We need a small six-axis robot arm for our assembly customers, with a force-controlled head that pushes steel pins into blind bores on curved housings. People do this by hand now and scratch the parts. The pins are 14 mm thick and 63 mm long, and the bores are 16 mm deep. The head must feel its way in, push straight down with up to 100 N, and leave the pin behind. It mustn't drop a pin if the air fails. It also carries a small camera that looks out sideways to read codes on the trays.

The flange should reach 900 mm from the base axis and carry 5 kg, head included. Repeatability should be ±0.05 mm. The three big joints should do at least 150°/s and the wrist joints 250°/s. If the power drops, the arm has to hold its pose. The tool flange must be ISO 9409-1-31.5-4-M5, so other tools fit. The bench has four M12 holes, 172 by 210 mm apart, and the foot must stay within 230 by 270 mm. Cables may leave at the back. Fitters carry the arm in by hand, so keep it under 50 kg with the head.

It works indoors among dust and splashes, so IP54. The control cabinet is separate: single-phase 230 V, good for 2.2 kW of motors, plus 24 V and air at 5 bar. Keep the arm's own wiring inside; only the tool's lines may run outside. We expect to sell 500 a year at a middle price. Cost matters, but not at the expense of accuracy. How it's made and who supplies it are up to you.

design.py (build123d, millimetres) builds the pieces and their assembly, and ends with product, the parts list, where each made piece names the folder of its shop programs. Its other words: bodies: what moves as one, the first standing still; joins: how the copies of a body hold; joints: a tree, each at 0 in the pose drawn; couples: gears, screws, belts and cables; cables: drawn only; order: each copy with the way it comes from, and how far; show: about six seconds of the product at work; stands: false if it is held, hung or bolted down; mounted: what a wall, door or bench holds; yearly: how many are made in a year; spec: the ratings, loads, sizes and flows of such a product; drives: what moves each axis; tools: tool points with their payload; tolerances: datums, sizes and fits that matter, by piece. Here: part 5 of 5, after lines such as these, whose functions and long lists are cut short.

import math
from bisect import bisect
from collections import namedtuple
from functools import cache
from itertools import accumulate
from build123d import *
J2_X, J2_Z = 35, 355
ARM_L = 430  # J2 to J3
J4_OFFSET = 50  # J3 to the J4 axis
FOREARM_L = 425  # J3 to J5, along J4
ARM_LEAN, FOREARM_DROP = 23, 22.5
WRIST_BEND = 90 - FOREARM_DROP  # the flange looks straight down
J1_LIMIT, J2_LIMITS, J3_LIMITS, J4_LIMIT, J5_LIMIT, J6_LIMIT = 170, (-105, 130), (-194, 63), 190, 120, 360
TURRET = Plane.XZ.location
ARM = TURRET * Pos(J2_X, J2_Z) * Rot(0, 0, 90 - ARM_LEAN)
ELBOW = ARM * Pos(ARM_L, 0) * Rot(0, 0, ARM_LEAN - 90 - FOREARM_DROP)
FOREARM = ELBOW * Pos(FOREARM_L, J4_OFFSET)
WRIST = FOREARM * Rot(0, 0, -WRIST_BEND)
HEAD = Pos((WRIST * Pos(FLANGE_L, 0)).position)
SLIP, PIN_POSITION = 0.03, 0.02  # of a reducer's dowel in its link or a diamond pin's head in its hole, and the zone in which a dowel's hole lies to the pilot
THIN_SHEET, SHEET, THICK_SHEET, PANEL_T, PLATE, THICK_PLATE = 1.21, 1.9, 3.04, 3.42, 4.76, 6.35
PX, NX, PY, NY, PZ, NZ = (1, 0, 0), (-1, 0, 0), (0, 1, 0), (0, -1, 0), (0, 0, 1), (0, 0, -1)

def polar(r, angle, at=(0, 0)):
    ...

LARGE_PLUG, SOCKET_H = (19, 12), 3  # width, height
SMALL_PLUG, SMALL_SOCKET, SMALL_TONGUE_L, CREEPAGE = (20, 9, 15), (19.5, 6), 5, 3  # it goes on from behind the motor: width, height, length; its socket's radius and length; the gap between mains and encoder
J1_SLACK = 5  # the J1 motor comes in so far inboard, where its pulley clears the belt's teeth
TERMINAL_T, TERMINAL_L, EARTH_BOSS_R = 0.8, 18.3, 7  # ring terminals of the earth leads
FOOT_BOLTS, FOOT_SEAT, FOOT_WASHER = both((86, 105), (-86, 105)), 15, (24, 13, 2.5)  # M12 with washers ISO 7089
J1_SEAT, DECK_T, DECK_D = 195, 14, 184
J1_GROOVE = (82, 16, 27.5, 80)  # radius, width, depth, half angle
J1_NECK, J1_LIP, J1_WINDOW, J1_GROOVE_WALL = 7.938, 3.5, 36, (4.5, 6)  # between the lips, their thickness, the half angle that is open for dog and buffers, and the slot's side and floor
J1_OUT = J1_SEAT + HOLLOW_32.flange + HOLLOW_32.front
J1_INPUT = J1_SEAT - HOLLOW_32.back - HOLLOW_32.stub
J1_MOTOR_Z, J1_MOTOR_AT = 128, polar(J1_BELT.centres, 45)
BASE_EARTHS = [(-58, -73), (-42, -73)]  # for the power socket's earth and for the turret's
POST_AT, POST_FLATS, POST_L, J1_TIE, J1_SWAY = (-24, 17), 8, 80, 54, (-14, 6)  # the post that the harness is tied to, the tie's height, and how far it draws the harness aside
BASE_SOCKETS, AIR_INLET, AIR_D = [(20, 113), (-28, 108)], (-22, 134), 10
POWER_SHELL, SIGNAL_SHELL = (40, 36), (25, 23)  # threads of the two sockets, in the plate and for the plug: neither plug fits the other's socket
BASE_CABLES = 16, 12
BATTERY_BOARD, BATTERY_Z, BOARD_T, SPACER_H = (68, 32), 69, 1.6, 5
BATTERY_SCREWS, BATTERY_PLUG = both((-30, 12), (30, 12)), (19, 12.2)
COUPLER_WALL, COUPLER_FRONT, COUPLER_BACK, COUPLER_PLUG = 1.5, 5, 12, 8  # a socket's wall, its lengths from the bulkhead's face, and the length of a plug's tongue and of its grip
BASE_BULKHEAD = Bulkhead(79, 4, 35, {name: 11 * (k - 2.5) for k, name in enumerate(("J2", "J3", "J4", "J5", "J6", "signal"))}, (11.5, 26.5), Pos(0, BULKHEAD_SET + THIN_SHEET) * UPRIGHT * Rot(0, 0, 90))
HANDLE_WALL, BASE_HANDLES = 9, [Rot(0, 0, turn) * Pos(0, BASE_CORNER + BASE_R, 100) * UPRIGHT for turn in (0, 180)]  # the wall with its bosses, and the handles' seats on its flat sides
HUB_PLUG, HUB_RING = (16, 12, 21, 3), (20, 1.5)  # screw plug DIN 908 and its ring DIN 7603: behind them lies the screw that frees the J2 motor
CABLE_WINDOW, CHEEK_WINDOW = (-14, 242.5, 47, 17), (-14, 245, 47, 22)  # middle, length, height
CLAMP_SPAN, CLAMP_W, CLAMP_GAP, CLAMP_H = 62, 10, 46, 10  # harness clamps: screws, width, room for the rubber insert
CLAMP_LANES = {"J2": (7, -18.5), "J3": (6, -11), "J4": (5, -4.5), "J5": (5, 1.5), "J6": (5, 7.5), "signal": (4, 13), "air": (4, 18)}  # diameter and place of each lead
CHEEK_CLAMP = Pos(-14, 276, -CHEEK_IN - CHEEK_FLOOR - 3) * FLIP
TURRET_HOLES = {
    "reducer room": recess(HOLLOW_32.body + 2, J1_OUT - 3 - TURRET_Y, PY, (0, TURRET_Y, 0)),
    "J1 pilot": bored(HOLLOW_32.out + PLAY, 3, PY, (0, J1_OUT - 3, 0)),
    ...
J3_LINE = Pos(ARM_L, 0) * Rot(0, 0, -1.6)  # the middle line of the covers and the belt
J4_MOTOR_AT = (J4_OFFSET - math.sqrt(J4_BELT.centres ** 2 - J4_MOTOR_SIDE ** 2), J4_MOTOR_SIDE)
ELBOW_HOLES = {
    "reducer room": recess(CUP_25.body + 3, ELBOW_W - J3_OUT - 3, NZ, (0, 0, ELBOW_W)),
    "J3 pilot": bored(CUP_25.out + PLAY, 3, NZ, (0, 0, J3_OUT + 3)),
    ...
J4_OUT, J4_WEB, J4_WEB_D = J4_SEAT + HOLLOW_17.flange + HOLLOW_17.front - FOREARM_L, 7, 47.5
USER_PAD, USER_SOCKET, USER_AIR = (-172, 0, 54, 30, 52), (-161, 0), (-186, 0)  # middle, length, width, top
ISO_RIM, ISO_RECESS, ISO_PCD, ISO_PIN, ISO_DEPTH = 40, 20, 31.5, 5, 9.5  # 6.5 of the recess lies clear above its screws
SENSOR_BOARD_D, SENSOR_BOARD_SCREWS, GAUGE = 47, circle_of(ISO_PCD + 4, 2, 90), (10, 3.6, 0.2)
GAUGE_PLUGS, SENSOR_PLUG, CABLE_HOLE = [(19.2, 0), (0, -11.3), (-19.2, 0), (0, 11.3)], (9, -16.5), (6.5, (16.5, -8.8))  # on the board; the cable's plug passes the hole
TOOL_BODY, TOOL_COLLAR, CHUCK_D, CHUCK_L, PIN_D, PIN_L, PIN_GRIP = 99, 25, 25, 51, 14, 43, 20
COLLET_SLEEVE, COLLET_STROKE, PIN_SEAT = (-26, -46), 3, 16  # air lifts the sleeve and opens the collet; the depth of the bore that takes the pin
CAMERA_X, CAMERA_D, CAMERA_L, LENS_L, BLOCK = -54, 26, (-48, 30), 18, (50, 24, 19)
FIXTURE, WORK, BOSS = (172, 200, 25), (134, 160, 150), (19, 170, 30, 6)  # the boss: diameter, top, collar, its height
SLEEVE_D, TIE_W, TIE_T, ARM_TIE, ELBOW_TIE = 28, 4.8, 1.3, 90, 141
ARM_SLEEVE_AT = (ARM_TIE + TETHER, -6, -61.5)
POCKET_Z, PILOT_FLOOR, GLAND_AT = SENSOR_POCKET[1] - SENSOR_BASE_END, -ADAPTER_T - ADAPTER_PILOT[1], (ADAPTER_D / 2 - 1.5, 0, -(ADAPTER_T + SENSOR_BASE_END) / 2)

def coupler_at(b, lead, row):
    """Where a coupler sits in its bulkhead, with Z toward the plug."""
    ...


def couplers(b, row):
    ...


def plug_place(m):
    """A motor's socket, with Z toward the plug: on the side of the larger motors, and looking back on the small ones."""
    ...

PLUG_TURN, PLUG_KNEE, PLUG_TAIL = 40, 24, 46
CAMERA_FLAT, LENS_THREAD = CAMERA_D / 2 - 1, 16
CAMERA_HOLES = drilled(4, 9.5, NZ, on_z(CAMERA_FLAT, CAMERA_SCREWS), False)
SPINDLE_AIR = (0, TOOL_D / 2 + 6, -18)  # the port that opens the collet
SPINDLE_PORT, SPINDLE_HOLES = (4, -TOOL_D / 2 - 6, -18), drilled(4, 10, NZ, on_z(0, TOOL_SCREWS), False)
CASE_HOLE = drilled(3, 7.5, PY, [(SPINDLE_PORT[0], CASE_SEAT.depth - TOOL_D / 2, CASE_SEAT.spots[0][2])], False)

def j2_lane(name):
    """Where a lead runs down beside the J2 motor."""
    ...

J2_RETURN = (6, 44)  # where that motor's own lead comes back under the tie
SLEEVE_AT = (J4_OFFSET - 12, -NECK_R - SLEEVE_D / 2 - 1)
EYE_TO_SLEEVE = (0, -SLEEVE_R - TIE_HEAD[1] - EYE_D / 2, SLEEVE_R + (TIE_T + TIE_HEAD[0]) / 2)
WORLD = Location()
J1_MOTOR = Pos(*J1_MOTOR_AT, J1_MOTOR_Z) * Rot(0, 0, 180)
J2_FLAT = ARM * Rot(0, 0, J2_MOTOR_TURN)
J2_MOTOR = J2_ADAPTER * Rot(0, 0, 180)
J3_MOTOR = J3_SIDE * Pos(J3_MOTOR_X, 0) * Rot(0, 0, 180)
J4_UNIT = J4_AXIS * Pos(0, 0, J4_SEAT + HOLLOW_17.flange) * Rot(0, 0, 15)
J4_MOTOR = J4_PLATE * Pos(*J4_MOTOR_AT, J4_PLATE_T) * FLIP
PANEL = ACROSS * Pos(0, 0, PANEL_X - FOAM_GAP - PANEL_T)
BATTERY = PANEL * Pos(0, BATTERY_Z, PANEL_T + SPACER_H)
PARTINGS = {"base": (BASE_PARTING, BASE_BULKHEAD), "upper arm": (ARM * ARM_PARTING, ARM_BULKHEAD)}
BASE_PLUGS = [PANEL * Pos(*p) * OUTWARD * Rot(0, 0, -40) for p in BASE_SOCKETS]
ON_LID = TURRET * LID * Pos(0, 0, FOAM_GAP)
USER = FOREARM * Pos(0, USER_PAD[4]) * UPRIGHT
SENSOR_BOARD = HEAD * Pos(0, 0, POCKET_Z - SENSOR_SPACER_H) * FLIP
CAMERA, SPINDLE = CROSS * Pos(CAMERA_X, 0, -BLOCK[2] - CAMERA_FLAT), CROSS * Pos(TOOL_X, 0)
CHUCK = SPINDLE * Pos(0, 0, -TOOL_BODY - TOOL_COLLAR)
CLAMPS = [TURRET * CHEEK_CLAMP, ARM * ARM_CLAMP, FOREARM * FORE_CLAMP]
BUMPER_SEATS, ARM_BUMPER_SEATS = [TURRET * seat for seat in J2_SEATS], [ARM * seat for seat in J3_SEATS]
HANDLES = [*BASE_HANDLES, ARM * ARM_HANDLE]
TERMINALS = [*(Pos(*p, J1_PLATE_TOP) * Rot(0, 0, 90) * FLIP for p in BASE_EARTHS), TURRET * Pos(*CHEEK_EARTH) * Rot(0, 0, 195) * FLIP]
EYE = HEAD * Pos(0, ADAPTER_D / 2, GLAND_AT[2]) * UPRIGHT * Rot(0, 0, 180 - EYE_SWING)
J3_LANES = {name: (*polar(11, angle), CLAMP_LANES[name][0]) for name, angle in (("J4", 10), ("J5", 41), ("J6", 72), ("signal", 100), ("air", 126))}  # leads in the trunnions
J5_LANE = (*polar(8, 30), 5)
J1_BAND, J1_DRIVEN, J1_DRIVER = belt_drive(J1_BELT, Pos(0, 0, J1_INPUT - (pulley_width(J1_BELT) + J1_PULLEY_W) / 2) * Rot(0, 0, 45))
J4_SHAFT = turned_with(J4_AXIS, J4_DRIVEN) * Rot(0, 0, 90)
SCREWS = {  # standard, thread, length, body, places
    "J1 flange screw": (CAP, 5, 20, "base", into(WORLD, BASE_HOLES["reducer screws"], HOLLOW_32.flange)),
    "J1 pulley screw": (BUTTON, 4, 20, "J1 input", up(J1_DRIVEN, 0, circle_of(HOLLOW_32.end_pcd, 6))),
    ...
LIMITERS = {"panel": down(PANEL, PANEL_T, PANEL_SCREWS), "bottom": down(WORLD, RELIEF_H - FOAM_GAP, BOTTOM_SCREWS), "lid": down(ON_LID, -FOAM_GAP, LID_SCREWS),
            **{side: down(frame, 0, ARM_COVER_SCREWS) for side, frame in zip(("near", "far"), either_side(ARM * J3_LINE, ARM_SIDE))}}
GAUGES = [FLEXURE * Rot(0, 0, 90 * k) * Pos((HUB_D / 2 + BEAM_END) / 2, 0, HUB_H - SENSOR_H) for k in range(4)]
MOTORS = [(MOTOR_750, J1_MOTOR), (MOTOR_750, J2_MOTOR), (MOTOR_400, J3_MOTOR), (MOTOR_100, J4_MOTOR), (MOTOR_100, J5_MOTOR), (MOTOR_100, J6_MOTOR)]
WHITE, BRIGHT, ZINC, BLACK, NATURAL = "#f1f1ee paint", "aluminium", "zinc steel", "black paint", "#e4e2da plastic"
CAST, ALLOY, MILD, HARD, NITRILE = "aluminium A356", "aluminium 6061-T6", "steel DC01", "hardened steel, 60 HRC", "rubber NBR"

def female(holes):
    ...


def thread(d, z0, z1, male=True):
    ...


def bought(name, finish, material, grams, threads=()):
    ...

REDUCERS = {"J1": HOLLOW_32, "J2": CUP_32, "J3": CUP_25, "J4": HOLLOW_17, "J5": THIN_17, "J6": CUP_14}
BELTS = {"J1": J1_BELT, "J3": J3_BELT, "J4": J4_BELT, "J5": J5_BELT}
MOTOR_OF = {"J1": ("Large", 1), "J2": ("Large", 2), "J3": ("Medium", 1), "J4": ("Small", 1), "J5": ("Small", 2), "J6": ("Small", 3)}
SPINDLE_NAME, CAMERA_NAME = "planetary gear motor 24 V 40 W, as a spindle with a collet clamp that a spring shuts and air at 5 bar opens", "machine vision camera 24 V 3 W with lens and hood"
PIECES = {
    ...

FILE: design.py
    "Small motor plug": bought("keyed hybrid motor plug 250 V 5 A, with one chamber for power and brake and one for the encoder", "black plastic", "PBT-GF30", 5),
    "Base socket": bought("keyed circular power socket M40, 30 pins and earth at 5 mm pitch, 250 V 15 A", "nickel", "brass", 130, [thread(POWER_SHELL[0], 0, -13), thread(POWER_SHELL[1], 14, 3)]),
    "Signal socket": bought("keyed circular signal socket M23, 26 sleeves, 30 V 2 A", "nickel", "brass", 55, [thread(SIGNAL_SHELL[0], 0, -13), thread(SIGNAL_SHELL[1], 14, 3)]),
    "Socket nut": bought("lock nut M40 x 1.5", "nickel", "brass", 14, [thread(POWER_SHELL[0], 0, 4, False)]),
    "Signal nut": bought("lock nut M25 x 1.5", "nickel", "brass", 8, [thread(SIGNAL_SHELL[0], 0, 4, False)]),
    "Air nut": bought("lock nut M10 x 1", "nickel", "brass", 3, [thread(AIR_D, 0, 4, False)]),
    "Cable plug": bought("keyed circular power plug M40, angled, 30 sleeves and earth at 5 mm pitch, 250 V 15 A", "black plastic", "PA6-GF30", 150, [thread(POWER_SHELL[1], 3, 14, False)]),
    "Signal plug": bought("keyed circular signal plug M23, angled, 26 pins, 30 V 2 A", "black plastic", "PA6-GF30", 80, [thread(SIGNAL_SHELL[1], 3, 14, False)]),
    "Power coupler socket": bought("keyed snap-in panel socket, 6 poles at 3 mm pitch, each in its own chamber, 600 V 13 A", "black plastic", "PA6", 3),
    "Power coupler plug": bought("keyed plug with latch, 6 poles at 3 mm pitch, each in its own chamber, 600 V 13 A", "black plastic", "PA6", 2),
    "Signal coupler socket": bought("keyed snap-in panel socket, 10 poles at 1.5 mm pitch, 30 V 2 A", "white plastic", "PA6", 1.5),
    "Signal coupler plug": bought("keyed plug with latch, 10 poles at 1.5 mm pitch, 30 V 2 A", "white plastic", "PA6", 1),
    "User socket": bought("keyed circular socket M16, 10 poles, 30 V 2 A, with cap", "nickel", "brass", 25, [thread(16, 0, -13)]),
    "Air fitting": bought("bulkhead push-in fitting M10 x 1 for 4 mm tube", "nickel", "brass", 14, [thread(AIR_D, 0, -12)]),
    "Sensor gland": bought("cable gland M8 x 1", "nickel", "brass", 5, [thread(8, 0, -6)]),
    "Battery board spacer": bought("spacer 6 x 3.2 x 5", "white plastic", "PA6", 0.1), "Sensor board spacer": bought("spacer 5 x 2.7 x 3", "white plastic", "PA6", 0.1),
    "Cell holder": bought("AA cell holder with solder pins", "black plastic", "PP", 4), "Encoder cell": bought("lithium thionyl chloride cell ER14505, 3.6 V, not rechargeable", "#5b3f8f plastic", "steel", 18),
    "Bumper": bought("polyurethane buffer bar 18 x 18 x 70, 90 Shore A", NATURAL, "TPU", 25), "J3 bumper": bought("polyurethane buffer bar 15 x 15 x 70, 90 Shore A", NATURAL, "TPU", 17),
    "J1 stop buffer": bought("polyurethane bar 13 x 20 x 100, 95 Shore A", "black rubber", "TPU", 31),
    "Handle": bought("bridge handle 130 x 41, for 500 N, screwed on from the front with two M5 at 112", "black plastic", "PA6-GF30", 55),
    "Harness guard": bought("nylon snap bushing for a 30 mm hole, bore 26", "black plastic", "PA6", 3.5), "Clamp insert": bought("split rubber clamp insert 46 x 10, seven ways", "black rubber", NITRILE, 5),
    "Sensor seal": bought("silicone band 64 x 0.9 x 6, 30 Shore A", "#8d8f92 plastic", "silicone", 1.2),
    "J1 stop pin": bought("hardened dowel pin 12 m6 x 40, steel, ISO 8734", "steel", HARD, 35),
    "J5 stop pin": bought("hardened dowel pin 5 m6 x 16 with a thread to pull it by, DIN 7979", "steel", HARD, 2.2),
    "Hub plug": bought("screw plug DIN908 M16x1.5, steel, hexagon socket 8", ZINC, "steel", 23, [thread(HUB_PLUG[0], 0, -HUB_PLUG[1])]),
    "Hub plug ring": bought("flat sealing ring DIN 7603 16 x 20 x 1.5, copper, for M16", "copper", "copper", 1.4),
    "Gasket spacer": bought("spacer 7 x 4.3 x 2", ZINC, "steel", 0.4), "Bridge spacer": bought("spacer 8 x 4.3 x 13", BRIGHT, ALLOY, 1.2), "Bulkhead spacer": bought("spacer 8 x 4.3 x 30", BRIGHT, ALLOY, 2.9),
    "Harness post": bought("male-female hexagon standoff M5 x 80 + 8, 8 across flats, steel", ZINC, "steel", 34, [thread(5, 8, 0)]),
    "Earth terminal": bought("insulated ring terminal for M4 and 2.5 mm2", "blue plastic", "copper", 1),
    "J3 grommet": bought("split rubber cable insert for a 38 mm bore, five leads", "black rubber", NITRILE, 16), "J4 grommet": bought("split rubber grommet, 15.5 mm hole, 12 mm bore", "black rubber", NITRILE, 0.7),
    "J5 grommet": bought("split rubber cable insert for a 28 mm bore, one lead", "black rubber", NITRILE, 6),
    "J5 stop pad": bought("polyurethane half-round 6.35 x 4, 6 long, 95 Shore A", "black rubber", "TPU", 0.2),
    "Access plug": bought("rubber hole plug 54", "#d2d2d0 plastic", NITRILE, 10),
    **{f"{name} tie": {**bought(f"cable tie {TIE_W} x {size}", "black plastic", "PA6", 2), "flexible": True}
       for name, size in (("Arm", 370), ("Elbow", 370), ("Sleeve", 200), ("J1", 200), ("J2", 300), ("Head", "200, screw eye M5"))},
    "Strain gauge": bought("foil strain gauge 10 x 3.6 with two full bridges of 1000 ohm, their grids at its ends", "#b9772c plastic", "PET", 0),
    "Camera": bought(CAMERA_NAME, BRIGHT, ALLOY, 120, [*female(CAMERA_HOLES), {**thread(LENS_THREAD, 0, 0), "from": [CAMERA_L[0], 0, 0], "to": [CAMERA_L[0] - 5, 0, 0]}]),
    "Lens hood": bought(CAMERA_NAME, "#c9c21e plastic", "ABS", 6, [thread(LENS_THREAD, CAMERA_L[0], CAMERA_L[0] - 6, False)]),
    "Spindle body": bought(SPINDLE_NAME, "#6f7072 paint", ALLOY, 380, female(SPINDLE_HOLES) + female(CASE_HOLE)), "Spindle nose": bought(SPINDLE_NAME, "#2b2b2d paint", ALLOY, 60),
    "Spindle chuck": bought(SPINDLE_NAME, "steel", "steel", 175),
    "Collet sleeve": bought(SPINDLE_NAME, "steel", "steel", 25), "Collet": {**bought(SPINDLE_NAME, "steel", "spring steel", 5), "flexible": True},
    "Work pin": {**bought("pin 14 x 63, the work", "steel", "steel", 75), "prop": True}, "Work boss": {**bought("boss with a blind 14.1 bore, the work", "steel", "steel", 45), "prop": True},
    "Workpiece": {**bought("curved shell, the work", "#7f88c9 plastic", "PC", 300), "prop": True}, "Fixture plate": {**bought("the bench's fixture plate", "#e3e3e0 plastic", "acetal (POM)", 1200), "prop": True},
}


def many(name, count):
    return [f"{name}-{k + 1}" for k in range(count)]


def one(*names):
    return [name if name.rpartition("-")[2].isdigit() else f"{name}-1" for name in names]


def screws_of(name):
    return many(name, len(SCREWS[name][4]))


def limiters(*covers):
    """The spacers in the foam gaskets of these covers."""
    owners = [name for name, places in LIMITERS.items() for _ in places]
    return [copy for copy, name in zip(many("Gasket spacer", len(owners)), owners) if name in covers]


def coupler_halves(body, half):
    """The sockets or the plugs at one bulkhead."""
    copies = []
    for row, kind in enumerate(("Power", "Signal")):
        owners = [name for name, (_, b) in PARTINGS.items() for _ in couplers(b, row)]
        copies += [copy for copy, name in zip(many(f"{kind} coupler {half}", len(owners)), owners) if name == body]
    return copies


def motor(joint, *parts):
    size, k = MOTOR_OF[joint]
    return [f"{size} motor {part}-{k}" for part in parts or ("stator", "brake", "encoder", "rotor")]


def plug(joint):
    k = int(joint[1])
    return f"Large motor plug-{k}" if k < 4 else f"Small motor plug-{k - 3}"


def fixed(joint):
    """What of a joint's drive stays with its motor."""
    return [*motor(joint, "stator", "brake", "encoder"), plug(joint), f"{joint} reducer housing-1"]


def reducer(joint):
    return one(f"{joint} reducer housing", f"{joint} reducer output", f"{joint} wave generator")


def rings(joint):
    return one(f"{joint} bearing outer ring", f"{joint} bearing inner ring")


PULLEYS = {"J1": one("J1 hollow pulley", "J1 motor pulley"), "J3": one("J3 input pulley", "J3 pulley"), "J4": one("J4 hollow pulley", "J4 motor pulley"), "J5": one("J5 input pulley", "J5 pulley")}
BODIES = {
    "base": [],
    "turret": one("Turret", "Turret cheek", *many("Cheek dowel", 2), "Turret lid", "Lid gasket", *limiters("lid"), *many("Bumper", 2), "Near turret cover", "Far turret cover", *many("Turret gasket", 2), "Harness clamp-1",
                  "J1 reducer output", "J1 guide tube", "J2 reducer output", "J2 bearing outer ring", "Hub plug", "Hub plug ring", "Earth terminal-3", "J1 stop pin", "Clamp insert-1", "J2 screw ring", *many("J2 output dowel", 2)),
    "upper arm": one("Upper arm", *many("Arm cover", 2), *many("Arm gasket", 2), "Arm tie", "Harness clamp-2", *fixed("J2"), "J2 motor adapter", "J2 shaft seal", "J2 O-ring", "J2 bearing inner ring",
                     *fixed("J3"), "J3 belt", "J3 motor plate", "J3 bearing outer ring", "J3 bearing retainer", *many("J3 bumper", 2), "Sleeve tie", "J2 tie", "Clamp insert-2", *limiters("near", "far"),
                     "Arm bulkhead", *coupler_halves("upper arm", "socket"), *coupler_halves("upper arm", "plug"), "Air fitting-3", "Air nut", "Handle-3"),
    "elbow": one("Elbow housing", "Elbow cap", "Elbow gasket", "Elbow tie", "J3 reducer output", "J3 trunnion", "J3 bearing inner ring",
                 *fixed("J4"), "J4 belt", "J4 motor plate", *many("J4 plate dowel", 2), "J4 bearing outer ring", "J3 grommet", *many("Bridge spacer", 2), "J4 tube bridge", "J3 screw ring", *many("J3 output dowel", 2)),
    "forearm": one("Forearm", *many("Forearm cover", 2), *many("Forearm gasket", 2), "Access plug", "User socket", "Air fitting-2", "Harness clamp-3", "J4 reducer output", "J4 tube bush", "J4 guide tube",
                   *fixed("J5"), "J5 belt", "J5 motor plate", "J5 bearing outer ring", "J5 bearing retainer", "J5 stop pin", "J4 grommet", "Clamp insert-3"),
    "wrist": one("Wrist body", "Wrist cap", "Wrist gasket", "J5 reducer output", "J5 trunnion", "J5 bearing inner ring", *many("J5 stop pad", 2), "J5 grommet",
                 *fixed("J6"), "J6 motor adapter", "J6 shaft seal", "J6 O-ring", "J6 gear housing", "Flange seal"),
    "head": one("Tool flange", "J6 reducer output", "Head dowel", *many("Small dowel", 4), "Sensor adapter", "Sensor base", "Sensor gland", "Sensor board", *many("Sensor board spacer", 2), "Sensor flexure", *many("Strain gauge", 4),
                "Sensor cover", "Cross plate", "Camera block", "Camera", "Lens hood", "Spindle body", "Spindle nose", "Head tie", *many("Hub dowel", 2), "Sensor seal", "Tool dowel"),
    "spindle": one("Spindle chuck", "Collet"), "collet": one("Collet sleeve"), "pin": one("Work pin"),
    **{f"{joint} input": [f"{joint} wave generator-1", PULLEYS[joint][0]] for joint in BELTS},
    **{f"{joint} rotor": [*motor(joint, "rotor"), PULLEYS[joint][1] if joint in BELTS else f"{joint} wave generator-1"] for joint in REDUCERS},
}
BODIES["J4 input"] += one("J4 input hub", "J4 input shaft", "J4 bearing inner ring", *many("J4 key", 2))
for screw_name, (_, _, _, screw_body, _) in SCREWS.items():
    BODIES[screw_body] += screws_of(screw_name)


def rounded(v):
    return [round(a, 5) + 0 for a in v]


def way(frame, direction=PZ):
    return rounded((frame * Pos(*direction)).position - frame.position)


def hinge(name, on, moves, frame, direction=PZ, limits=None):
    return {"name": name, "type": "hinge", "on": on, "moves": moves, "at": rounded(frame.position), "axis": way(frame, direction), **({"range": list(limits)} if limits else {})}


LINKS = ["base", "turret", "upper arm", "elbow", "forearm", "wrist", "head"]
# The ranges are the arm's own. With the head and its sleeve fitted, the controller keeps the axes within the sleeve's slack
AXES = {  # frame, direction, range from the pose, the link that carries the drive, rated and peak torque, speed
    "J1": (Pos(0, 0, J1_OUT), PZ, (-J1_LIMIT, J1_LIMIT), "base", 137, 333, 175),
    "J2": (ARM, NZ, [a - ARM_LEAN for a in J2_LIMITS], "upper arm", 167, 433, 200),
    "J3": (ELBOW, NZ, J3_LIMITS, "upper arm", 67, 157, 200),
    "J4": (J4_UNIT, PZ, (-J4_LIMIT, J4_LIMIT), "elbow", 15, 29, 300),
    "J5": (FOREARM, NZ, (-J5_LIMIT - WRIST_BEND, J5_LIMIT - WRIST_BEND), "forearm", 15, 29, 300),
    "J6": (HEAD, NZ, (-J6_LIMIT, J6_LIMIT), "wrist", 5.4, 18, 480),
}
JOINTS, COUPLES, DRIVES = [], [], []
for k, (axis, (frame, direction, limits, carrier, rated, peak, speed)) in enumerate(AXES.items()):
    driven, sense = f"{axis} input" if axis in BELTS else f"{axis} rotor", -1 if carrier == LINKS[k] else 1
    JOINTS += [hinge(axis, LINKS[k], LINKS[k + 1], frame, direction, limits), hinge(driven, carrier, driven, frame, direction)]
    COUPLES += [{"follows": driven, "drive": axis, "ratio": sense * REDUCERS[axis].ratio, "between": one(f"{axis} wave generator", f"{axis} reducer output"), "unit": True}]
    DRIVES += [{"joint": axis, "by": motor(axis, "stator", "rotor"), "rated": rated, "peak": peak, "speed": speed, "brake": True}]
    if axis in BELTS:
        JOINTS += [hinge(f"{axis} rotor", carrier, f"{axis} rotor", Pos(MOTORS[k][1].position), way(frame, direction))]
        COUPLES += [{"follows": f"{axis} rotor", "drive": driven, "between": PULLEYS[axis][::-1], "belt": f"{axis} belt-1"}]
JOINTS += [hinge("spindle", "head", "spindle", CHUCK, NZ)]
DRIVES += [{"joint": "spindle", "by": one("Spindle body", "Spindle chuck"), "rated": 1, "peak": 3, "speed": 1800, "brake": False}]
APPROACH = CHUCK.position.Z - CHUCK_L - PIN_L - BOSS[1]  # from the pin's tip to the boss
JOINTS += [{**hinge("collet", "spindle", "collet", CHUCK, PZ, (0, COLLET_STROKE)), "type": "slide"},
           {**hinge("pin", "spindle", "pin", CHUCK, NZ, (0, round(APPROACH + PIN_SEAT, 3))), "type": "slide", "comes_out": True, "after": {"collet": COLLET_STROKE}, "holds_by": one("Collet", "Work pin")}]
DRIVES += [{"joint": "collet", "by": one("Spindle chuck", "Collet sleeve"), "rated": 60, "peak": 60, "speed": 30, "brake": False}]


def joined(how, *pairs):
    return [[*one(a, b), how] for a, b in pairs]


# The far cheek and the reducers are bedded on flange sealant, which seals their faces and carries nothing
JOINS = [
    *joined("press", ("J2 bearing inner ring", "Upper arm"), ("J4 guide tube", "J4 tube bush"), ("J3 bearing inner ring", "J3 trunnion"), ("J5 bearing inner ring", "J5 trunnion"),
            ("J4 bearing inner ring", "J4 input shaft"), ("J2 shaft seal", "J2 motor adapter"), ("J6 shaft seal", "J6 motor adapter"), ("Flange seal", "J6 gear housing"),
            *((d, "Turret") for d in many("Cheek dowel", 2)), *((d, "Elbow housing") for d in many("J4 plate dowel", 2)), ("Head dowel-1", "Sensor adapter"),
            *((d, "Sensor cover") for d in (*many("Hub dowel", 2), "Tool dowel")), *((d, "Tool flange") for d in many("Small dowel", 2)), ("Small dowel-3", "Sensor base"), ("Small dowel-4", "Sensor adapter"),
            *((d, "J2 reducer output") for d in many("J2 output dowel", 2)), ("J1 stop pin", "Turret"), ("J5 stop pin", "Forearm"), ("Work boss", "Workpiece")),
    *joined("press", *((plug(j), *motor(j, "encoder")) for j in AXES),  # each plug is pushed home and held by its own latch
            *(pair for body in PARTINGS for pair in zip(coupler_halves(body, "plug"), coupler_halves(body, "socket")))),
    *joined("glue", *((g, "Sensor flexure") for g in many("Strain gauge", 4)), *((p, "Wrist body") for p in many("J5 stop pad", 2)),
            ("J2 bearing outer ring", "Turret cheek"), ("J4 bearing outer ring", "J4 motor plate")),
    *joined("solder", ("Cell holder", "Battery board")), *joined("snap", ("Access plug", "Forearm"), ("Encoder cell", "Cell holder"), ("J3 grommet", "J3 trunnion"), ("J4 grommet", "J4 tube bush"), ("J5 grommet", "J5 trunnion"),
            ("Harness guard", "J1 motor plate"), *((s, plate) for body, plate in zip(PARTINGS, ("Base bulkhead", "Arm bulkhead")) for s in coupler_halves(body, "socket"))),
    *joined("tie", ("Arm tie", "Upper arm"), ("Sleeve tie", "Arm tie"), ("Elbow tie", "Elbow housing"), ("J1 tie", "Harness post"), ("J2 tie", *motor("J2", "brake"))),
    *joined("rests", ("Workpiece", "Fixture plate"), *((p, "Base") for p in ("J1 stop dog", *many("J1 stop buffer", 2)))),  # dog and buffers must slide: they lie in their slot, under the turret's skirt and the lips
]


def put(names, frame=None, direction=PZ, travel=150):
    names = [n if n[0] == "@" else one(n)[0] for n in ([names] if isinstance(names, str) else names)]
    return {"put": names, **({"from": way(frame, direction), "travel": travel} if frame is not None else {})}


def screw_in(name, travel=150):
    return put(screws_of(name), SCREWS[name][4][0], PZ, travel)


def group(name, frame, direction, travel, *steps):
    """Steps done on the bench, and the step that brings the group to its place."""
    return [{"group": name, "steps": [s for step in steps for s in (step if isinstance(step, list) else [step])]}, put(f"@{name}", frame, direction, travel)]


def in_place(name, how):
    return {"put": one(name), "in_place": how}


def along_path(names, *moves):
    """From its place outward by straight moves: frame, direction, travel."""
    return {**put(names), "path": [[travel * a for a in way(frame, direction)] for frame, direction, travel in moves]}


def bumpers(name, screw, seats):
    return [step for k, seat in enumerate(seats) for step in (put(f"{name}-{k + 1}", seat, PZ, 250), put(screws_of(screw)[2 * k:2 * k + 2], seat, PZ, 250))]


def belted_motor(joint, frame, direction, travel, *more):
    place = MOTORS[int(joint[1]) - 1][1]
    return group(f"{joint} motor", frame, direction, travel, put(motor(joint)), put(f"{joint} motor plate", place), screw_in(f"{joint} motor screw"), put(PULLEYS[joint][1], place), screw_in(f"{joint} motor set screw", 40), *more)


def close(cover_copy, gasket_copy, screw, frame, direction, *spacers):
    return [*(put(copies, frame, direction, 80) for copies in (gasket_copy, *spacers, cover_copy)), screw_in(screw, 60)]


def fork_joint(joint, frame, before_screws=(), before_retainer=()):
    """With the link in the fork, the reducer goes in from one side, trunnion and bearing from the other."""
    return [put(reducer(joint), frame), screw_in(f"{joint} flange screw"), *before_screws, screw_in(f"{joint} output screw"),
            *group(f"{joint} support", frame, NZ, 80, put(f"{joint} trunnion"), put(rings(joint), frame, PZ, 40)), screw_in(f"{joint} trunnion screw"),
            *before_retainer, put(f"{joint} bearing retainer", frame, NZ, 50), screw_in(f"{joint} retainer screw"), put(f"{joint} grommet", frame, NZ, 50),
            put(PULLEYS[joint][0], frame, PZ, 50), screw_in(f"{joint} input set screw", 40)]


# The belts are closed ones. J1's is hung on its hollow pulley first, and is held level through the connector opening while the motor comes up and is drawn out into it;
# the others slide on over the plain pulley while their motors are loose. The J4 motor goes in with its lead plugged on, whose other end comes out through the trunnion.
# Both halves of the harness come finished and tested. They are drawn in toward the base, slim plugs first, before their split grommets, ties and covers; no contact is pinned on the robot.
# The head is built, closed and calibrated on the bench, and goes on as one.
ORDER = [
    put("Base"), put(reducer("J1"), WORLD), screw_in("J1 flange screw"), put("J1 hollow pulley", WORLD, NZ, 200), screw_in("J1 pulley screw", 200), in_place("J1 belt", "wound"),
    belted_motor("J1", WORLD, NZ, 200, put(plug("J1"), J1_MOTOR, PX, 40), put("Harness guard", WORLD, PZ, 40))[0],
    along_path("@J1 motor", (J1_BAND, NX, J1_SLACK), (WORLD, NZ, 200)), screw_in("J1 plate screw", 200),
    put("Harness post", WORLD, NZ, 200), put(many("Earth terminal", 2), WORLD, NZ, 200), screw_in("Base earth screw", 200), put("J1 guide tube", WORLD),
    *({**put(copy, WORLD, PZ, 60), "turn": {"at": [0, 0, 0], "axis": list(PZ), "angle": side * (J1_WINDOW - J1_GROOVE[3] - 4)}} for copy, side in zip(many("J1 stop buffer", 2), (1, -1))),
    put("J1 stop dog", WORLD, PZ, 60),
    *group("turret", WORLD, PZ, 100, put("Turret"), put("J1 stop pin", WORLD, NZ, 60), put(many("Cheek dowel", 2), TURRET, NZ, 60)), screw_in("J1 output screw", 250),
    put("Lid gasket", ON_LID, PZ, 250), put(limiters("lid"), ON_LID, PZ, 250), put("Turret lid", ON_LID, PZ, 250), screw_in("Lid screw", 250),
    *bumpers("Bumper", "J2 bumper screw", BUMPER_SEATS),
    *group("upper arm", TURRET, NZ, 250, put("Upper arm"),
           group("J2 drive", ARM, PZ, 200, put("J2 motor adapter"), put("J2 shaft seal", ARM, NZ, 40), put(motor("J2"), ARM, NZ), screw_in("J2 motor screw"), put(plug("J2"), J2_MOTOR, PX, 60),
                 put("J2 O-ring", ARM, PZ, 40), put(reducer("J2"), ARM), screw_in("J2 shaft screw")),
           screw_in("J2 flange screw"), put(many("J2 output dowel", 2), ARM, PZ, 40), put(rings("J2"), ARM, NZ, 60), bumpers("J3 bumper", "J3 bumper screw", ARM_BUMPER_SEATS)),
    put("J2 screw ring", TURRET, PZ, 50), screw_in("J2 output screw"), put("Hub plug ring", TURRET, PZ, 50), put("Hub plug", TURRET, PZ, 50),
    put("Turret cheek", TURRET, NZ), screw_in("Cheek bolt"), put("Earth terminal-3", TURRET, NZ, 50), screw_in("Turret earth screw"),
    put("Elbow housing", ARM, PX, 200), *fork_joint("J3", ARM, [put(many("J3 output dowel", 2), ARM, NZ), put("J3 screw ring", ARM, NZ)]),
    *belted_motor("J3", ARM, PZ, 200), screw_in("J3 plate screw"), in_place("J3 belt", "wound"), along_path(plug("J3"), (J3_MOTOR, PX, SOCKET_H + 1), (ARM, NZ, 100)),
    *group("J4 drive", ELBOW, PX, 250, put(reducer("J4")), put("J4 input hub", ELBOW, NX, 50), screw_in("J4 hub screw"),
           group("J4 shaft", ELBOW, NX, 150, put("J4 input shaft"), put(rings("J4"), ELBOW, NX, 40), put(many("J4 key", 2), J4_SHAFT, PX, 30)),
           *(put(f"J4 shaft set screw-{k + 1}", p, PZ, 60) for k, p in enumerate(SCREWS["J4 shaft set screw"][4]))),
    screw_in("J4 flange screw"), put(many("J4 plate dowel", 2), ELBOW, NX, 60),
    *group("J4 motor", ELBOW, NX, 150, put("J4 motor plate"), put(motor("J4"), ELBOW, PX), screw_in("J4 motor screw"), put("J4 motor pulley", ELBOW, NX, 50),
           screw_in("J4 motor set screw", 120), put(plug("J4"), J4_MOTOR, NZ, 40)),
    screw_in("J4 plate screw"), put("J4 hollow pulley", ELBOW, NX, 50), screw_in("J4 input set screw", 100), in_place("J4 belt", "wound"),
    *group("forearm", ELBOW, PX, 260, put("Forearm"), group("J4 guide", ELBOW, NX, 60, put("J4 tube bush"), put("J4 guide tube", ELBOW, NX, 60), put("J4 grommet", ELBOW, PX, 30)),
           put(["User socket", "Air fitting-2"], USER, PZ, 60)),
    screw_in("J4 output screw", 320), put("Access plug", FOREARM, PX), put(many("Bridge spacer", 2), ELBOW, NX, 50), put("J4 tube bridge", ELBOW, NX, 50), screw_in("J4 bridge screw"),
    *group("J5 link", FOREARM, PX, 200, put("Wrist body"), put(many("J5 stop pad", 2), FOREARM, NZ, 30)), *fork_joint("J5", FOREARM, before_retainer=[put("J5 stop pin", FOREARM, NZ, 50)]),
    *belted_motor("J5", FOREARM, PZ, 150), screw_in("J5 plate screw"), in_place("J5 belt", "wound"), put(plug("J5"), FOREARM, NZ, 40),
    *group("J6 drive", WRIST, PX, 150, put("J6 motor adapter"), put("J6 shaft seal", WRIST, NX, 40), put(motor("J6"), WRIST, NX), screw_in("J6 motor screw"),
           put("J6 O-ring", WRIST, PX, 40), put(reducer("J6"), WRIST, PX), screw_in("J6 shaft screw")),
    *group("J6 housing", WRIST, PX, 80, put("J6 gear housing"), put("Flange seal", WRIST, PX, 30)), screw_in("J6 housing screw"),
    *group("flange", HEAD, NZ, 60, put("Tool flange"), put(many("Small dowel", 2), HEAD, PZ, 30)), screw_in("J6 output screw"),
    put(plug("J6"), WRIST, NX, 40), *close("Wrist cap", "Wrist gasket", "Wrist cap screw", WRIST, NX),
    *(step for k, (name, place) in enumerate(zip(("Cheek", "Arm", "Forearm"), CLAMPS))
      for step in (put(f"Clamp insert-{k + 1}", place, PZ, 80), put(f"Harness clamp-{k + 1}", place, PZ, 80), screw_in(f"{name} clamp screw", 80))),
    put("Arm bulkhead", ARM, NZ, 80), screw_in("Arm bulkhead screw", 80),
    *(along_path(copy, (PARTINGS["upper arm"][0], direction, travel), (ARM, NZ, 80)) for copies, direction, travel in
      ((["Air fitting-3"], PY, 13), (["Air nut"], NY, 12), (coupler_halves("upper arm", "socket"), PY, 7), (coupler_halves("upper arm", "plug"), NY, 9)) for copy in copies),
    in_place("J1 tie", "tied"), in_place("J2 tie", "tied"), put("Panel gasket", WORLD, NX, 60), put(limiters("panel"), WORLD, NX, 60),
    *group("connector plate", WORLD, NX, 100, put("Connector plate"), put(["Base socket", "Signal socket", "Air fitting-1"], WORLD, NX, 60), put(["Socket nut", "Signal nut"], WORLD, PX, 60), put(many("Battery board spacer", 4), WORLD, PX, 40),
           group("battery", WORLD, PX, 60, put("Battery board"), put("Cell holder", WORLD, PX, 40), put("Encoder cell", WORLD, PX, 40)), screw_in("Battery board screw"),
           put(many("Bulkhead spacer", 2), WORLD, PX, 40), put("Base bulkhead", WORLD, PX, 40), screw_in("Base bulkhead screw"),
           put(coupler_halves("base", "socket"), WORLD, PZ, 90), put(coupler_halves("base", "plug"), WORLD, NZ, 60)),
    screw_in("Panel screw"), put(["Cable plug", "Signal plug"], WORLD, NX, 60), *close("Bottom cover", "Bottom gasket", "Bottom screw", WORLD, NZ, limiters("bottom")),
    *close("Near turret cover", "Turret gasket-1", "Near turret cover screw", TURRET, PZ), *close("Far turret cover", "Turret gasket-2", "Far turret cover screw", TURRET, NZ),
    *close("Arm cover-1", "Arm gasket-1", "Near arm cover screw", ARM, PZ, limiters("near")), *close("Arm cover-2", "Arm gasket-2", "Far arm cover screw", ARM, NZ, limiters("far")),
    *close("Elbow cap", "Elbow gasket", "Elbow cap screw", ELBOW, NX),
    *close("Forearm cover-1", "Forearm gasket-1", "Near forearm cover screw", FOREARM, PZ), *close("Forearm cover-2", "Forearm gasket-2", "Far forearm cover screw", FOREARM, NZ),
    *bumpers("Handle", "Base handle screw", BASE_HANDLES), put("Handle-3", HANDLES[2], PZ, 80), screw_in("Arm handle screw", 80),
    *group("sensor adapter", HEAD, NZ, 60, put("Sensor adapter"), put("Head dowel-1", HEAD, PZ, 40), put("Small dowel-4", HEAD, NZ, 30)), screw_in("Adapter screw"),
    *group("assembly head", HEAD, NZ, 60, put("Sensor base"), put("Small dowel-3", HEAD, NZ, 30), put("Sensor gland", HEAD, PX, 40),
           put(many("Sensor board spacer", 2), HEAD, NZ, 40), put("Sensor board", HEAD, NZ, 40), screw_in("Sensor board screw"),
           group("flexure", HEAD, NZ, 60, put("Sensor flexure"), put(many("Strain gauge", 4), HEAD, PZ, 40)), screw_in("Flexure screw"), put("Sensor seal", HEAD, NZ, 30),
           group("sensor cover", HEAD, NZ, 60, put("Sensor cover"), put(many("Hub dowel", 2), HEAD, PZ, 30), put("Tool dowel", HEAD, NZ, 30)), screw_in("Sensor cover screw"),
           group("tool plate", HEAD, NZ, 60, put("Cross plate"), put(["Spindle body", "Spindle nose", "Spindle chuck", "Collet sleeve", "Collet"], HEAD, NZ, 40), screw_in("Spindle screw"), screw_in("Spindle cover screw", 40),
                 put("Camera block", HEAD, NZ, 60), put(["Camera", "Lens hood"], HEAD, NZ, 60), screw_in("Camera screw")), screw_in("Cross plate screw", 100)),
    screw_in("Sensor screw", 100), put("Work pin", HEAD, NZ, 40),
    put("Head tie", HEAD, PY, 40), screw_in("Head tie screw", 60), in_place("Arm tie", "tied"), in_place("Sleeve tie", "tied"), in_place("Elbow tie", "tied"),
    *({"put": [copy], "path": [[0, 0, 60], [0, math.copysign(200, y), 0]]} for name in ("Foot washer", "Foot bolt") for copy, (_, y) in zip(many(name, 4), FOOT_BOLTS)),
    put("Fixture plate", WORLD, NY, 300), *group("work", WORLD, NY, 300, put("Workpiece"), put("Work boss", WORLD, PZ, 40)),
]


def via(body, frame, *points):
    return [(body, (frame * Pos(*p)).position) for p in points]


def laid(d, finish, *legs):
    """A cable along straight legs, its corners rounded to 3.3 diameters, or less where the legs are short."""
    corners = [corner for leg in legs for corner in leg]
    spans = [b[1] - a[1] for a, b in zip(corners, corners[1:])]
    bends = [0, *(math.tan(math.radians(a.get_angle(b)) / 2) for a, b in zip(spans, spans[1:])), 0]
    through = [(*corners[0], spans[0])]
    for k, (body, point) in enumerate(corners[1:-1], 1):
        cut = bends[k] * min(3.3 * d, *(0.98 * spans[i].length / (bends[i] + bends[i + 1] + 1e-9) for i in (k - 1, k)))
        through += [(body, point - spans[k - 1].normalized() * cut, spans[k - 1]), (body, point + spans[k].normalized() * cut, spans[k])][:1 + (cut > 0.5)]
    return {"d": d, "finish": finish, "through": [[body, rounded(p), rounded(w.normalized())] for body, p, w in [*through, (*corners[-1], spans[-1])]]}


def draped(d, finish, *legs):
    """A cable that hangs in a smooth curve through its points."""
    spots = [spot for leg in legs for spot in leg]
    spans = [(b[1] - a[1]).normalized() for a, b in zip(spots, spots[1:])]
    return {"d": d, "finish": finish, "through": [[body, rounded(p), rounded((a + b).normalized())] for (body, p), a, b in zip(spots, spans[:1] + spans, spans + spans[-1:])]}


# The harness. Each lead has its diameter, its lane under the clamps, its start on the connector plate, the height of its slack loop and its place in the J1 tube
Lead = namedtuple("Lead", "d lane start low tube finish", defaults=["orange rubber"])
EARTH, GREY, ENCODER_D = "#9db52a plastic", "grey rubber", 2.8
LEADS = {"J2": Lead(*CLAMP_LANES["J2"], (25, 112), 20, (-5.4, -1.2)), "J3": Lead(*CLAMP_LANES["J3"], (19, 119), 30, (-3.2, 5.1)),
         "J4": Lead(*CLAMP_LANES["J4"], (17, 106), 22, (-1.5, -6.2)), "J5": Lead(*CLAMP_LANES["J5"], (11, 116), 16, (0.9, 0.2)),
         "J6": Lead(*CLAMP_LANES["J6"], (9, 108), 10, (2.5, 5.8)), "signal": Lead(*CLAMP_LANES["signal"], (-25, 101), 14, (3.3, -5.9), GREY),
         "air": Lead(*CLAMP_LANES["air"], AIR_INLET, 10, (6.2, 2.8), "blue plastic"), "earth": Lead(3, 21.6, (22, 126), 10, (6.2, -2), EARTH)}
ENCODER_STARTS = {name: (-31, 116 - 3 * k) for k, name in enumerate(("J2", "J3", "J4", "J5", "J6"))}
SOCKET_BACK, PLUG_BACK = PANEL.position.X + 13, COUPLER_FRONT + COUPLER_PLUG
J4_LANES = {"J5": (2.6, 2.3), "J6": (-2.6, 2.3), "signal": (2.2, -2.6), "air": (-2.2, -2.6)}

J2_CROSSING = -111  # the leads' level over the end of the J2 motor
ELBOW_LANE = -35  # between the J4 motor and the far wall
# The service coils of J3 and J5, from the trunnion outward as radius, angle and rise. Like a clock spring they wind up over the long side of the joint's range and open over the short one,
# and stay inside their covers at both ends. J3's five leads lie side by side as a flat band, each with its own level and the way in which it leaves the trunnion
J3_COIL = [(36, 212, 0), (58, 178, 0), (50, 140, 0), (37, 90, 0), (37, 45, 0), (37, 0, 0), (37, -45, 0), (36, -90, 0), (46, -135, 0)]
J3_BAND_LEVELS = {"J4": (-70.5, 205), "J5": (-75.7, 215), "J6": (-80.9, 228), "signal": (-85.6, 240), "air": (-89.8, 252)}
J5_COIL = [(33, 225, 0), (48, 182, 0), (39, 138, 0), (33, 90, 1), (33, 45, 2), (33, 0, 3), (33, -45, 4), (34, -90, 5), (40, -140, 7)]
J5_LEVEL = (-64, 232)


def through(body, frame, name, *ys):
    """Points in a lead's lane of a clamp."""
    return via(body, frame, *((LEADS[name].lane, y, CLAMP_H / 2) for y in ys))


def at_coupler(body, name, *zs, encoder=False):
    """Points on the axis of a lead's coupler, or of its encoder cable's."""
    frame, b = PARTINGS[body]
    return via(body, frame * coupler_at(b, "signal" if name == "air" else name, encoder or name == "signal"), *((0, 0, z) for z in zs))


def pigtail(name, encoder=False):
    """From a round socket of the connector plate to the bulkhead behind it."""
    (y, z), end = ENCODER_STARTS[name] if encoder else LEADS[name].start, at_coupler("base", name, -COUPLER_BACK, encoder=encoder)
    at = end[0][1]
    corners = via("base", WORLD, (SOCKET_BACK, y, z), *[(at.X, -36, z)] * encoder, (at.X, at.Y, z))
    return laid(*((ENCODER_D, GREY) if encoder else (LEADS[name].d, LEADS[name].finish)), corners, end)


def to_post(name, start):
    """A loop that lets the connector plate be drawn out for the cell and the couplers, and ends in the tie on the post."""
    low, (x, y), at = LEADS[name].low, LEADS[name].tube, start[-1][1]
    return [*start, *via("base", WORLD, (at.X, at.Y, low), *((x + J1_SWAY[0], y + J1_SWAY[1], z) for z in (low, J1_TIE + 10)))]


def up_to_turret(name, encoder=False):
    """Past the post, through guard, J1 tube and the far cheek's window to its clamp."""
    _, lane, _, _, (x, y), _ = LEADS[name]
    own = {"air": via("base", WORLD, (SOCKET_BACK - 1, *AIR_INLET), (-76, *AIR_INLET), (-72, -54, AIR_INLET[1])), "earth": via("base", TERMINALS[1], (TERMINAL_L, 0, 2), (30, 0, 2), (32, 22, 2))}
    guarded, level, (cx, _, cz) = polar(3.5, 225, (x, y)), CABLE_WINDOW[1], CHEEK_CLAMP.position
    return [*to_post(name, own.get(name) or at_coupler("base", name, PLUG_BACK, encoder=encoder)), *via("base", WORLD, (*guarded, J1_MOTOR_Z - 18), (*guarded, J1_INPUT - 12)),
            *via("turret", WORLD, (x, y, J1_SEAT), (x, y, level), (cx + 0.9 * lane, 40, level)),
            *via("turret", TURRET, (cx + lane, level, cz - CLAMP_H / 2)), *through("turret", CLAMPS[0], name, -15)]


def over_j2(name):
    """Over the end of the J2 motor and down beside its brake, where a tie holds the leads to the arm. The way is longest as drawn; toward either end of J2's range the leads swing into a loop on the motor's end."""
    x, y = j2_lane(name)
    return [*via("turret", ARM, (-44, y + 6, J2_CROSSING)), *via("upper arm", J2_FLAT, (x, y, J2_CROSSING), (x, y, -44))]


def up_the_neck(name):
    x, y = j2_lane(name)
    return [*over_j2(name)[:-1], *via("upper arm", J2_FLAT, (x, y, -27)), *via("upper arm", ARM, (104, y - 14, -27))]


def to_bulkhead(name, encoder=False):
    """Out of the far window into the arm's bulkhead."""
    y, end = -LEADS[name].lane, THIN_SHEET + 20 if name == "air" else COUPLER_BACK
    return [*via("upper arm", ARM, (160, y, -27)), *via("upper arm", ARM * J3_LINE, (-222, y, -35)), *at_coupler("upper arm", name, -end - 10, -end, encoder=encoder)]


def from_bulkhead(name, encoder=False):
    start = 12 - THIN_SHEET if name == "air" else PLUG_BACK
    return [*at_coupler("upper arm", name, start, start + 7.5, encoder=encoder), *through("upper arm", CLAMPS[1], name, 13.5)]


def coiled(inner, outer, frame, coil, riser, level, heading, clamp, count=24):
    """A lead from its clamp inward along a coil, to the corner at which it turns into the trunnion."""
    riser, clamp = ((frame.inverse() * Pos(p)).position for _, p in (riser, clamp))
    corner, ahead = Vector(riser.X, riser.Y, level), Vector(polar(1, heading))
    line = Edge.make_spline([corner + ahead * 16, *(Vector(*polar(r, a), level + rise) for r, a, rise in coil), clamp], [ahead, Vector(NX)], scale=False)
    points = [corner, *(line @ ((k + 0.5) / count) for k in range(count))]
    return [spot for k, p in enumerate(points) for spot in via(inner if k < count / 3 else outer, frame, p)][::-1]


def into_elbow(name, encoder=False):
    """From the arm's bulkhead through the clamp, round the coil and through the J3 trunnion."""
    clamp, riser = through("upper arm", CLAMPS[1], name, -8), via("elbow", ELBOW, (*J3_LANES[name][:2], ELBOW_LANE + 1.5))
    return [*from_bulkhead(name, encoder), *clamp, *coiled("elbow", "upper arm", ARM * J3_LINE, J3_COIL, *riser, *J3_BAND_LEVELS[name], *clamp), *riser]


def into_forearm(name):
    """Past the J4 motor plate, round under the cap and through the J4 tube."""
    y, z = J4_LANES[name]
    y, side = J4_OFFSET + y, {"J5": 58, "J6": 52.5, "signal": 47, "air": 42.5}[name]
    return [*via("elbow", ELBOW, (-22, side, ELBOW_LANE), (-77.5 + 2 * (z < 0), side, ELBOW_LANE + 1), (-77.5 + 2 * (z < 0), y, z)), *via("forearm", ELBOW, (J4_OUT + FOREARM_L + 14, y, z))]


def into_wrist():
    """Out of the forearm's far window, through its clamp, round the coil and through the J5 trunnion."""
    clamp, riser = through("forearm", CLAMPS[2], "J6", 14, -8), via("wrist", WRIST, (*J5_LANE[:2], -23))
    return [*via("forearm", FOREARM, (-222, -2.6, 2.3), (-195, -10, -16), (-155, -8, -53)), *clamp, *coiled("wrist", "forearm", FOREARM, J5_COIL, *riser, *J5_LEVEL, clamp[1]), *riser]


def braided(name, legs):
    """A lead and, for a motor, the encoder cable that runs inside its braid and leaves it at the bulkheads."""
    cables = [laid(LEADS[name].d, LEADS[name].finish, *legs(False))]
    if name in ENCODER_STARTS:
        cables.append({**laid(LEADS[name].d, GREY, *legs(True)), "d": ENCODER_D})
    return cables


def lower_harness(name, *to_motor):
    return braided(name, lambda encoder: [up_to_turret(name, encoder), *(to_motor or (up_the_neck(name), to_bulkhead(name, encoder)))])


def upper_harness(name, *end):
    return braided(name, lambda encoder: [into_elbow(name, encoder), into_forearm(name) if name in J4_LANES else [], *end])


def at_plug(joint, body, *points):
    """Points in a motor's frame, measured from the top of a large plug, or from the outlet in the side of a small one."""
    m, place = MOTORS[int(joint[1]) - 1]
    outlet = (0, 0, LARGE_PLUG[1]) if m.key else (SMALL_PLUG[0] / 2, 0, SMALL_TONGUE_L + 4)
    return via(body, place * Pos((plug_place(m) * Pos(outlet)).position), *points)


SLEEVE_END, BLACK_RUBBER = (688, 34, 500), "black rubber"
TO_J1_MOTOR = via("base", WORLD, (-48, 52, 50), (-48, J1_MOTOR_AT[1], 18.5)) + at_plug("J1", "base", (0, 0, 0))
# Supply, from the controller's cabinet through the two base sockets:
#   motor rail: 230 V, 3 kVA, six servo drives. J1 and J2 take 4.2 A (13 A peak) on 1.5 mm2, J3 2.8 A (8.4 A) on 0.75 mm2, J4 to J6 1.1 A (3.3 A) on 0.25 mm2.
#   brake rail: 24 V, 2.2 A, one relay output a brake (0.45 A for J1 and J2, 0.35 A for J3, 0.3 A for J4 to J6).
#   encoder rail: 5 V, 0.6 A from the drives; the battery board's 3.6 V cell keeps the turn counts, through the signal socket.
#   Each motor's lead is a bundle of loose, greased ETFE cores in an orange braid: three phases (2.0, 1.5 or 1.0 mm across), earth, a brake pair (0.9 mm) and a screened encoder cable (2.8 mm).
#   They fill 70% of the braid at most. At each bulkhead the encoder cable leaves the braid for a coupler of its own.
#   The leads of J4 to J6, the signal cable and the air tube part under the far arm cover, so that elbow and forearm come off, or give up their belt, without the lower harness.
#   All that passes J1 parts behind the connector plate, so that the J1 belt is changed over the loose plugs.
#   earth: 2.5 mm2 from the power socket's earth pin to a screw in the base, and from a second screw beside it to the turret. Every further link is earthed through the motor that is screwed to it, by a core of 0.75 mm2 or more (0.05 ohm to the wrist):
#   the castings' seats are bare, and the plates and adapters between are zinc plated or conversion coated, never anodised. A 16 A breaker and a residual current device in the cabinet guard the supply.
#   tool rails, in the outer sleeve: 5 V, 0.1 A for the force sensor (RS-485 input); 24 V, 3 A for the camera (0.15 A, Ethernet) and the spindle (2.2 A, its driver in the cabinet).
#   tool air, in the outer sleeve: 5 bar from a 3/2 valve in the cabinet opens the collet; without air it stays shut.
#   The cabinet's two-channel stop button opens the drives' torque inputs and the brake relays.
CABLES = [
    laid(7, "orange rubber", via("base", WORLD, (SOCKET_BACK, 32, 107), (-48, 52, 107)), TO_J1_MOTOR),
    {**laid(7, GREY, via("base", WORLD, (SOCKET_BACK, -23, 114), (-76, -16, 116), (-72, 22, 134), (-56, 50, 122), (-48, 52, 80)), TO_J1_MOTOR), "d": ENCODER_D},
    *lower_harness("J2", over_j2("J2"), via("upper arm", J2_FLAT, (51, 24, -22), (38, 44, -10), (14, 52, -22), (*J2_RETURN, -44), (*J2_RETURN, -91.5)), at_plug("J2", "upper arm", (-6, -39, 0), (-6, -LARGE_PLUG[0] / 2, 0))),
    *lower_harness("J3", up_the_neck("J3"), via("upper arm", ARM, (150, 8, -20)), at_plug("J3", "upper arm", (42, 0, 19), (12, 0, 0), (0, 0, 0))),
    *(cable for name in J3_LANES for cable in lower_harness(name)),
    *upper_harness("J4", via("elbow", ELBOW, (47, J4_MOTOR_AT[0] + 19, ELBOW_LANE)), at_plug("J4", "elbow", (0, 0, 0))),
    *upper_harness("J5", via("forearm", FOREARM, (-215, 2.6, 2.3), (-185, -14, 4), (-139, -24, -30)), at_plug("J5", "forearm", (0, 0, 0))),
    *upper_harness("J6", into_wrist(), via("wrist", WRIST, (-42, -5, -24.5)), at_plug("J6", "wrist", (0, 0, 0))),
    *upper_harness("signal", via("forearm", FOREARM, (-225, 2.2, -2.6), (-195, 0, -8), (USER_SOCKET[0], 0, 0), (USER_SOCKET[0], USER_PAD[4] - 13, 0))),
    *upper_harness("air", via("forearm", FOREARM, (USER_AIR[0], -2.2, 0), (USER_AIR[0], USER_PAD[4] - 12, 0))),
    laid(3, EARTH, via("base", WORLD, (SOCKET_BACK, *LEADS["earth"].start), (-48, 22, 124), (-28, -50, 120), (-28, -50, 86), (BASE_EARTHS[0][0], -48, 86)), via("base", TERMINALS[0], (30, 0, 2), (TERMINAL_L, 0, 2))),
    laid(3, EARTH, up_to_turret("earth")[:-2], via("turret", TERMINALS[2], (29.5, 0, 2), (TERMINAL_L, 0, 2))),
    laid(2, "red plastic", via("base", BATTERY, (*BATTERY_PLUG, BOARD_T + 6), (*BATTERY_PLUG, 20)), via("base", WORLD, (-76, -20, 100), (SOCKET_BACK, -20, 106))),
    *(pigtail(name) for name in BASE_BULKHEAD.columns), *(pigtail(name, True) for name in ENCODER_STARTS),
    *(draped(d, BLACK_RUBBER, via("base", plug_at * Pos(0, 0, PLUG_KNEE + 3) * Rot(PLUG_TURN, 0, 0), (0, 0, PLUG_TAIL), (0, 0, PLUG_TAIL + 24)),
             via("base", WORLD, (-222, 100 + 1.3 * y, 42), (-285, 235 + y, 21), (-350, 345 + y, d / 2 + 1), (-450, 400 + y, d / 2), (-580, 425 + y, d / 2))) for d, plug_at, (y, _) in zip(BASE_CABLES, BASE_PLUGS, BASE_SOCKETS)),
    draped(SLEEVE_D, BLACK_RUBBER, via("base", WORLD, (-110, 330, 14), (-85, 230, 30), (-70, 160, 130)), via("turret", WORLD, (-64, 142, 260), (-84, 108, 343), (-55, 88, 400)),
           via("upper arm", WORLD, (-13, 76, 436), (30, 64, 456)), via("upper arm", ARM, ARM_SLEEVE_AT),
           via("upper arm", WORLD, (125, 68, 416), (148, 84, 364), (159, 98, 318), (151, 110, 286), (122, 128, 271), (94, 138, 286), (84, 138, 325), (100, 134, 400), (135, 102, 463), (169, 88, 531), (221, 80, 610), (274, 76, 678)),
           via("elbow", WORLD, (308, 68, 715)), via("elbow", ELBOW, (ELBOW_TIE, *SLEEVE_AT)),
           via("forearm", WORLD, (390, 72, 711), (414, 85, 664), (424, 90, 597), (443, 84, 537)), via("head", WORLD, (484, 66, 499), (536, 56, 480), (580, 60, 484)), via("head", EYE, EYE_TO_SLEEVE),
           via("head", WORLD, (666, 52, 508), SLEEVE_END)),
    draped(5, BLACK_RUBBER, via("head", WORLD, SLEEVE_END, (696, 8, 497), (692, -30, 488), (686, -50, 470), (683, -46, 450)), via("head", SPINDLE, (SPINDLE_PORT[0], SPINDLE_PORT[1] - 7, SPINDLE_PORT[2] + 0.3), SPINDLE_PORT)),
    draped(4, BLACK_RUBBER, via("head", WORLD, SLEEVE_END, (690, 50, 478), (683, 52, 458)), via("head", SPINDLE, (0, SPINDLE_AIR[1] + 10, SPINDLE_AIR[2] + 0.5), SPINDLE_AIR)),
    laid(3.4, BLACK_RUBBER, via("head", WORLD, SLEEVE_END), via("head", HEAD, (76, 0, GLAND_AT[2]), (30, 0, GLAND_AT[2]))),
    laid(1.6, "grey rubber", via("head", HEAD, (30, 0, GLAND_AT[2])), via("head", SENSOR_BOARD, (21, 0, -1.9), (*CABLE_HOLE[1], -1.9), (*CABLE_HOLE[1], 13), (*SENSOR_PLUG, 13), (*SENSOR_PLUG, BOARD_T + 4))),
    draped(5, BLACK_RUBBER, via("head", WORLD, (536, 56, 480), (556, 50, 462)), via("head", CAMERA, (14, 42, 8), (15, 27, 0), (15, CAMERA_D / 2, 0))),
    # Each gauge's lead has a loop of slack, so that it is plugged in while the flexure hangs beside its seat.
    *(laid(0.8, "red plastic", via("head", p, (0, 0, GAUGE[2]), (0, 0, 4), (-4, 12, 4), (-13, 8, 4), (-13, 3, 8), (-2, -9, 8)), via("head", SENSOR_BOARD, (*at, 11), (*at, BOARD_T + 4))) for p, at in zip(GAUGES, GAUGE_PLUGS)),
]


def lowered(drop):
    """The joint values that sink the head straight down."""
    x, z = FOREARM.position.X - J2_X, FOREARM.position.Z - drop - J2_Z
    span, fore = math.hypot(x, z), math.hypot(FOREARM_L, J4_OFFSET)
    rise, at_shoulder, at_wrist = math.atan2(z, x), math.acos((ARM_L ** 2 + span ** 2 - fore ** 2) / (2 * ARM_L * span)), math.acos((fore ** 2 + span ** 2 - ARM_L ** 2) / (2 * fore * span))
    lean, sink = 90 - math.degrees(rise + at_shoulder) - ARM_LEAN, math.degrees(at_wrist - rise + math.atan2(J4_OFFSET, FOREARM_L)) - FOREARM_DROP
    return {"J2": round(lean, 3), "J3": round(sink - lean, 3), "J5": round(-sink, 3)}


HOME = dict.fromkeys(AXES, 0)
SHOW = [
    {"move": {"J1": -75, "J2": -20, "J3": -25, "J4": 70, "J5": -10, "J6": 30}, "seconds": 1.5}, {"move": {"J1": -100, "J4": -70, "J5": 10, "J6": -60}, "seconds": 1.2},
    {"move": {**HOME, "J1": 75, "J2": -15, "J3": -10, "J5": 25}, "seconds": 1.8}, {"move": HOME, "seconds": 1.2}, {"move": lowered(APPROACH - 3), "seconds": 0.9},
    *({"move": {**lowered(APPROACH + PIN_SEAT * k / 4), "spindle": 120 * k}, "seconds": 0.2, "steady": True} for k in range(1, 5)),
    {"move": {"collet": COLLET_STROKE}, "seconds": 0.3},
    *({"move": {**lowered((APPROACH + PIN_SEAT) * (1 - k / 14)), "pin": round((APPROACH + PIN_SEAT) * k / 14, 3)}, "seconds": 0.08, "steady": True} for k in range(1, 15)),
]


def pinned(pilot, pins):
    """Dowel holes that are reamed in one clamping with their pilot, and held to it."""
    middle = [rounded(Vector(spot) + Vector(holes.way) * holes.depth / 2) for holes in (pilot, pins) for spot in holes.spots]
    seat = rounded(Vector(pins.spots[0]) + Vector(pins.d, 0, 0))
    return {"datums": [seat, middle[0]], "features": [{"at": at, "d": holes.d, "size": "H7", "position": PIN_POSITION} for at, holes in zip(middle, (pilot, pins, pins))]}


product = {
    "name": "Six-axis industrial robot arm with a force-controlled assembly head",
    "yearly": 500,
    "pieces": PIECES,
    "bodies": BODIES,
    "joins": JOINS,
    "joints": JOINTS,
    "couples": COUPLES,
    "drives": DRIVES,
    "tools": [{"on": "Tool flange-1", "at": rounded(HEAD.position), "payload_kg": 5}],
    "tolerances": {"Turret": pinned(TURRET_HOLES["J2 pilot"], TURRET_HOLES["J2 pins"]), "Elbow housing": pinned(ELBOW_HOLES["J3 pilot"], ELBOW_HOLES["J3 pins"])},
    "cables": CABLES,
    "order": ORDER,
    "show": SHOW,
    "stands": False,
    "mounted": ["Base-1", "Fixture plate-1", *many("Foot bolt", 4)],
    "spec": {"grams": 40000, "volts": 230, "watts": 2200, "ip": 54, "mates": [["Tool flange-1", f"PCD {ISO_PCD}"]]},
}
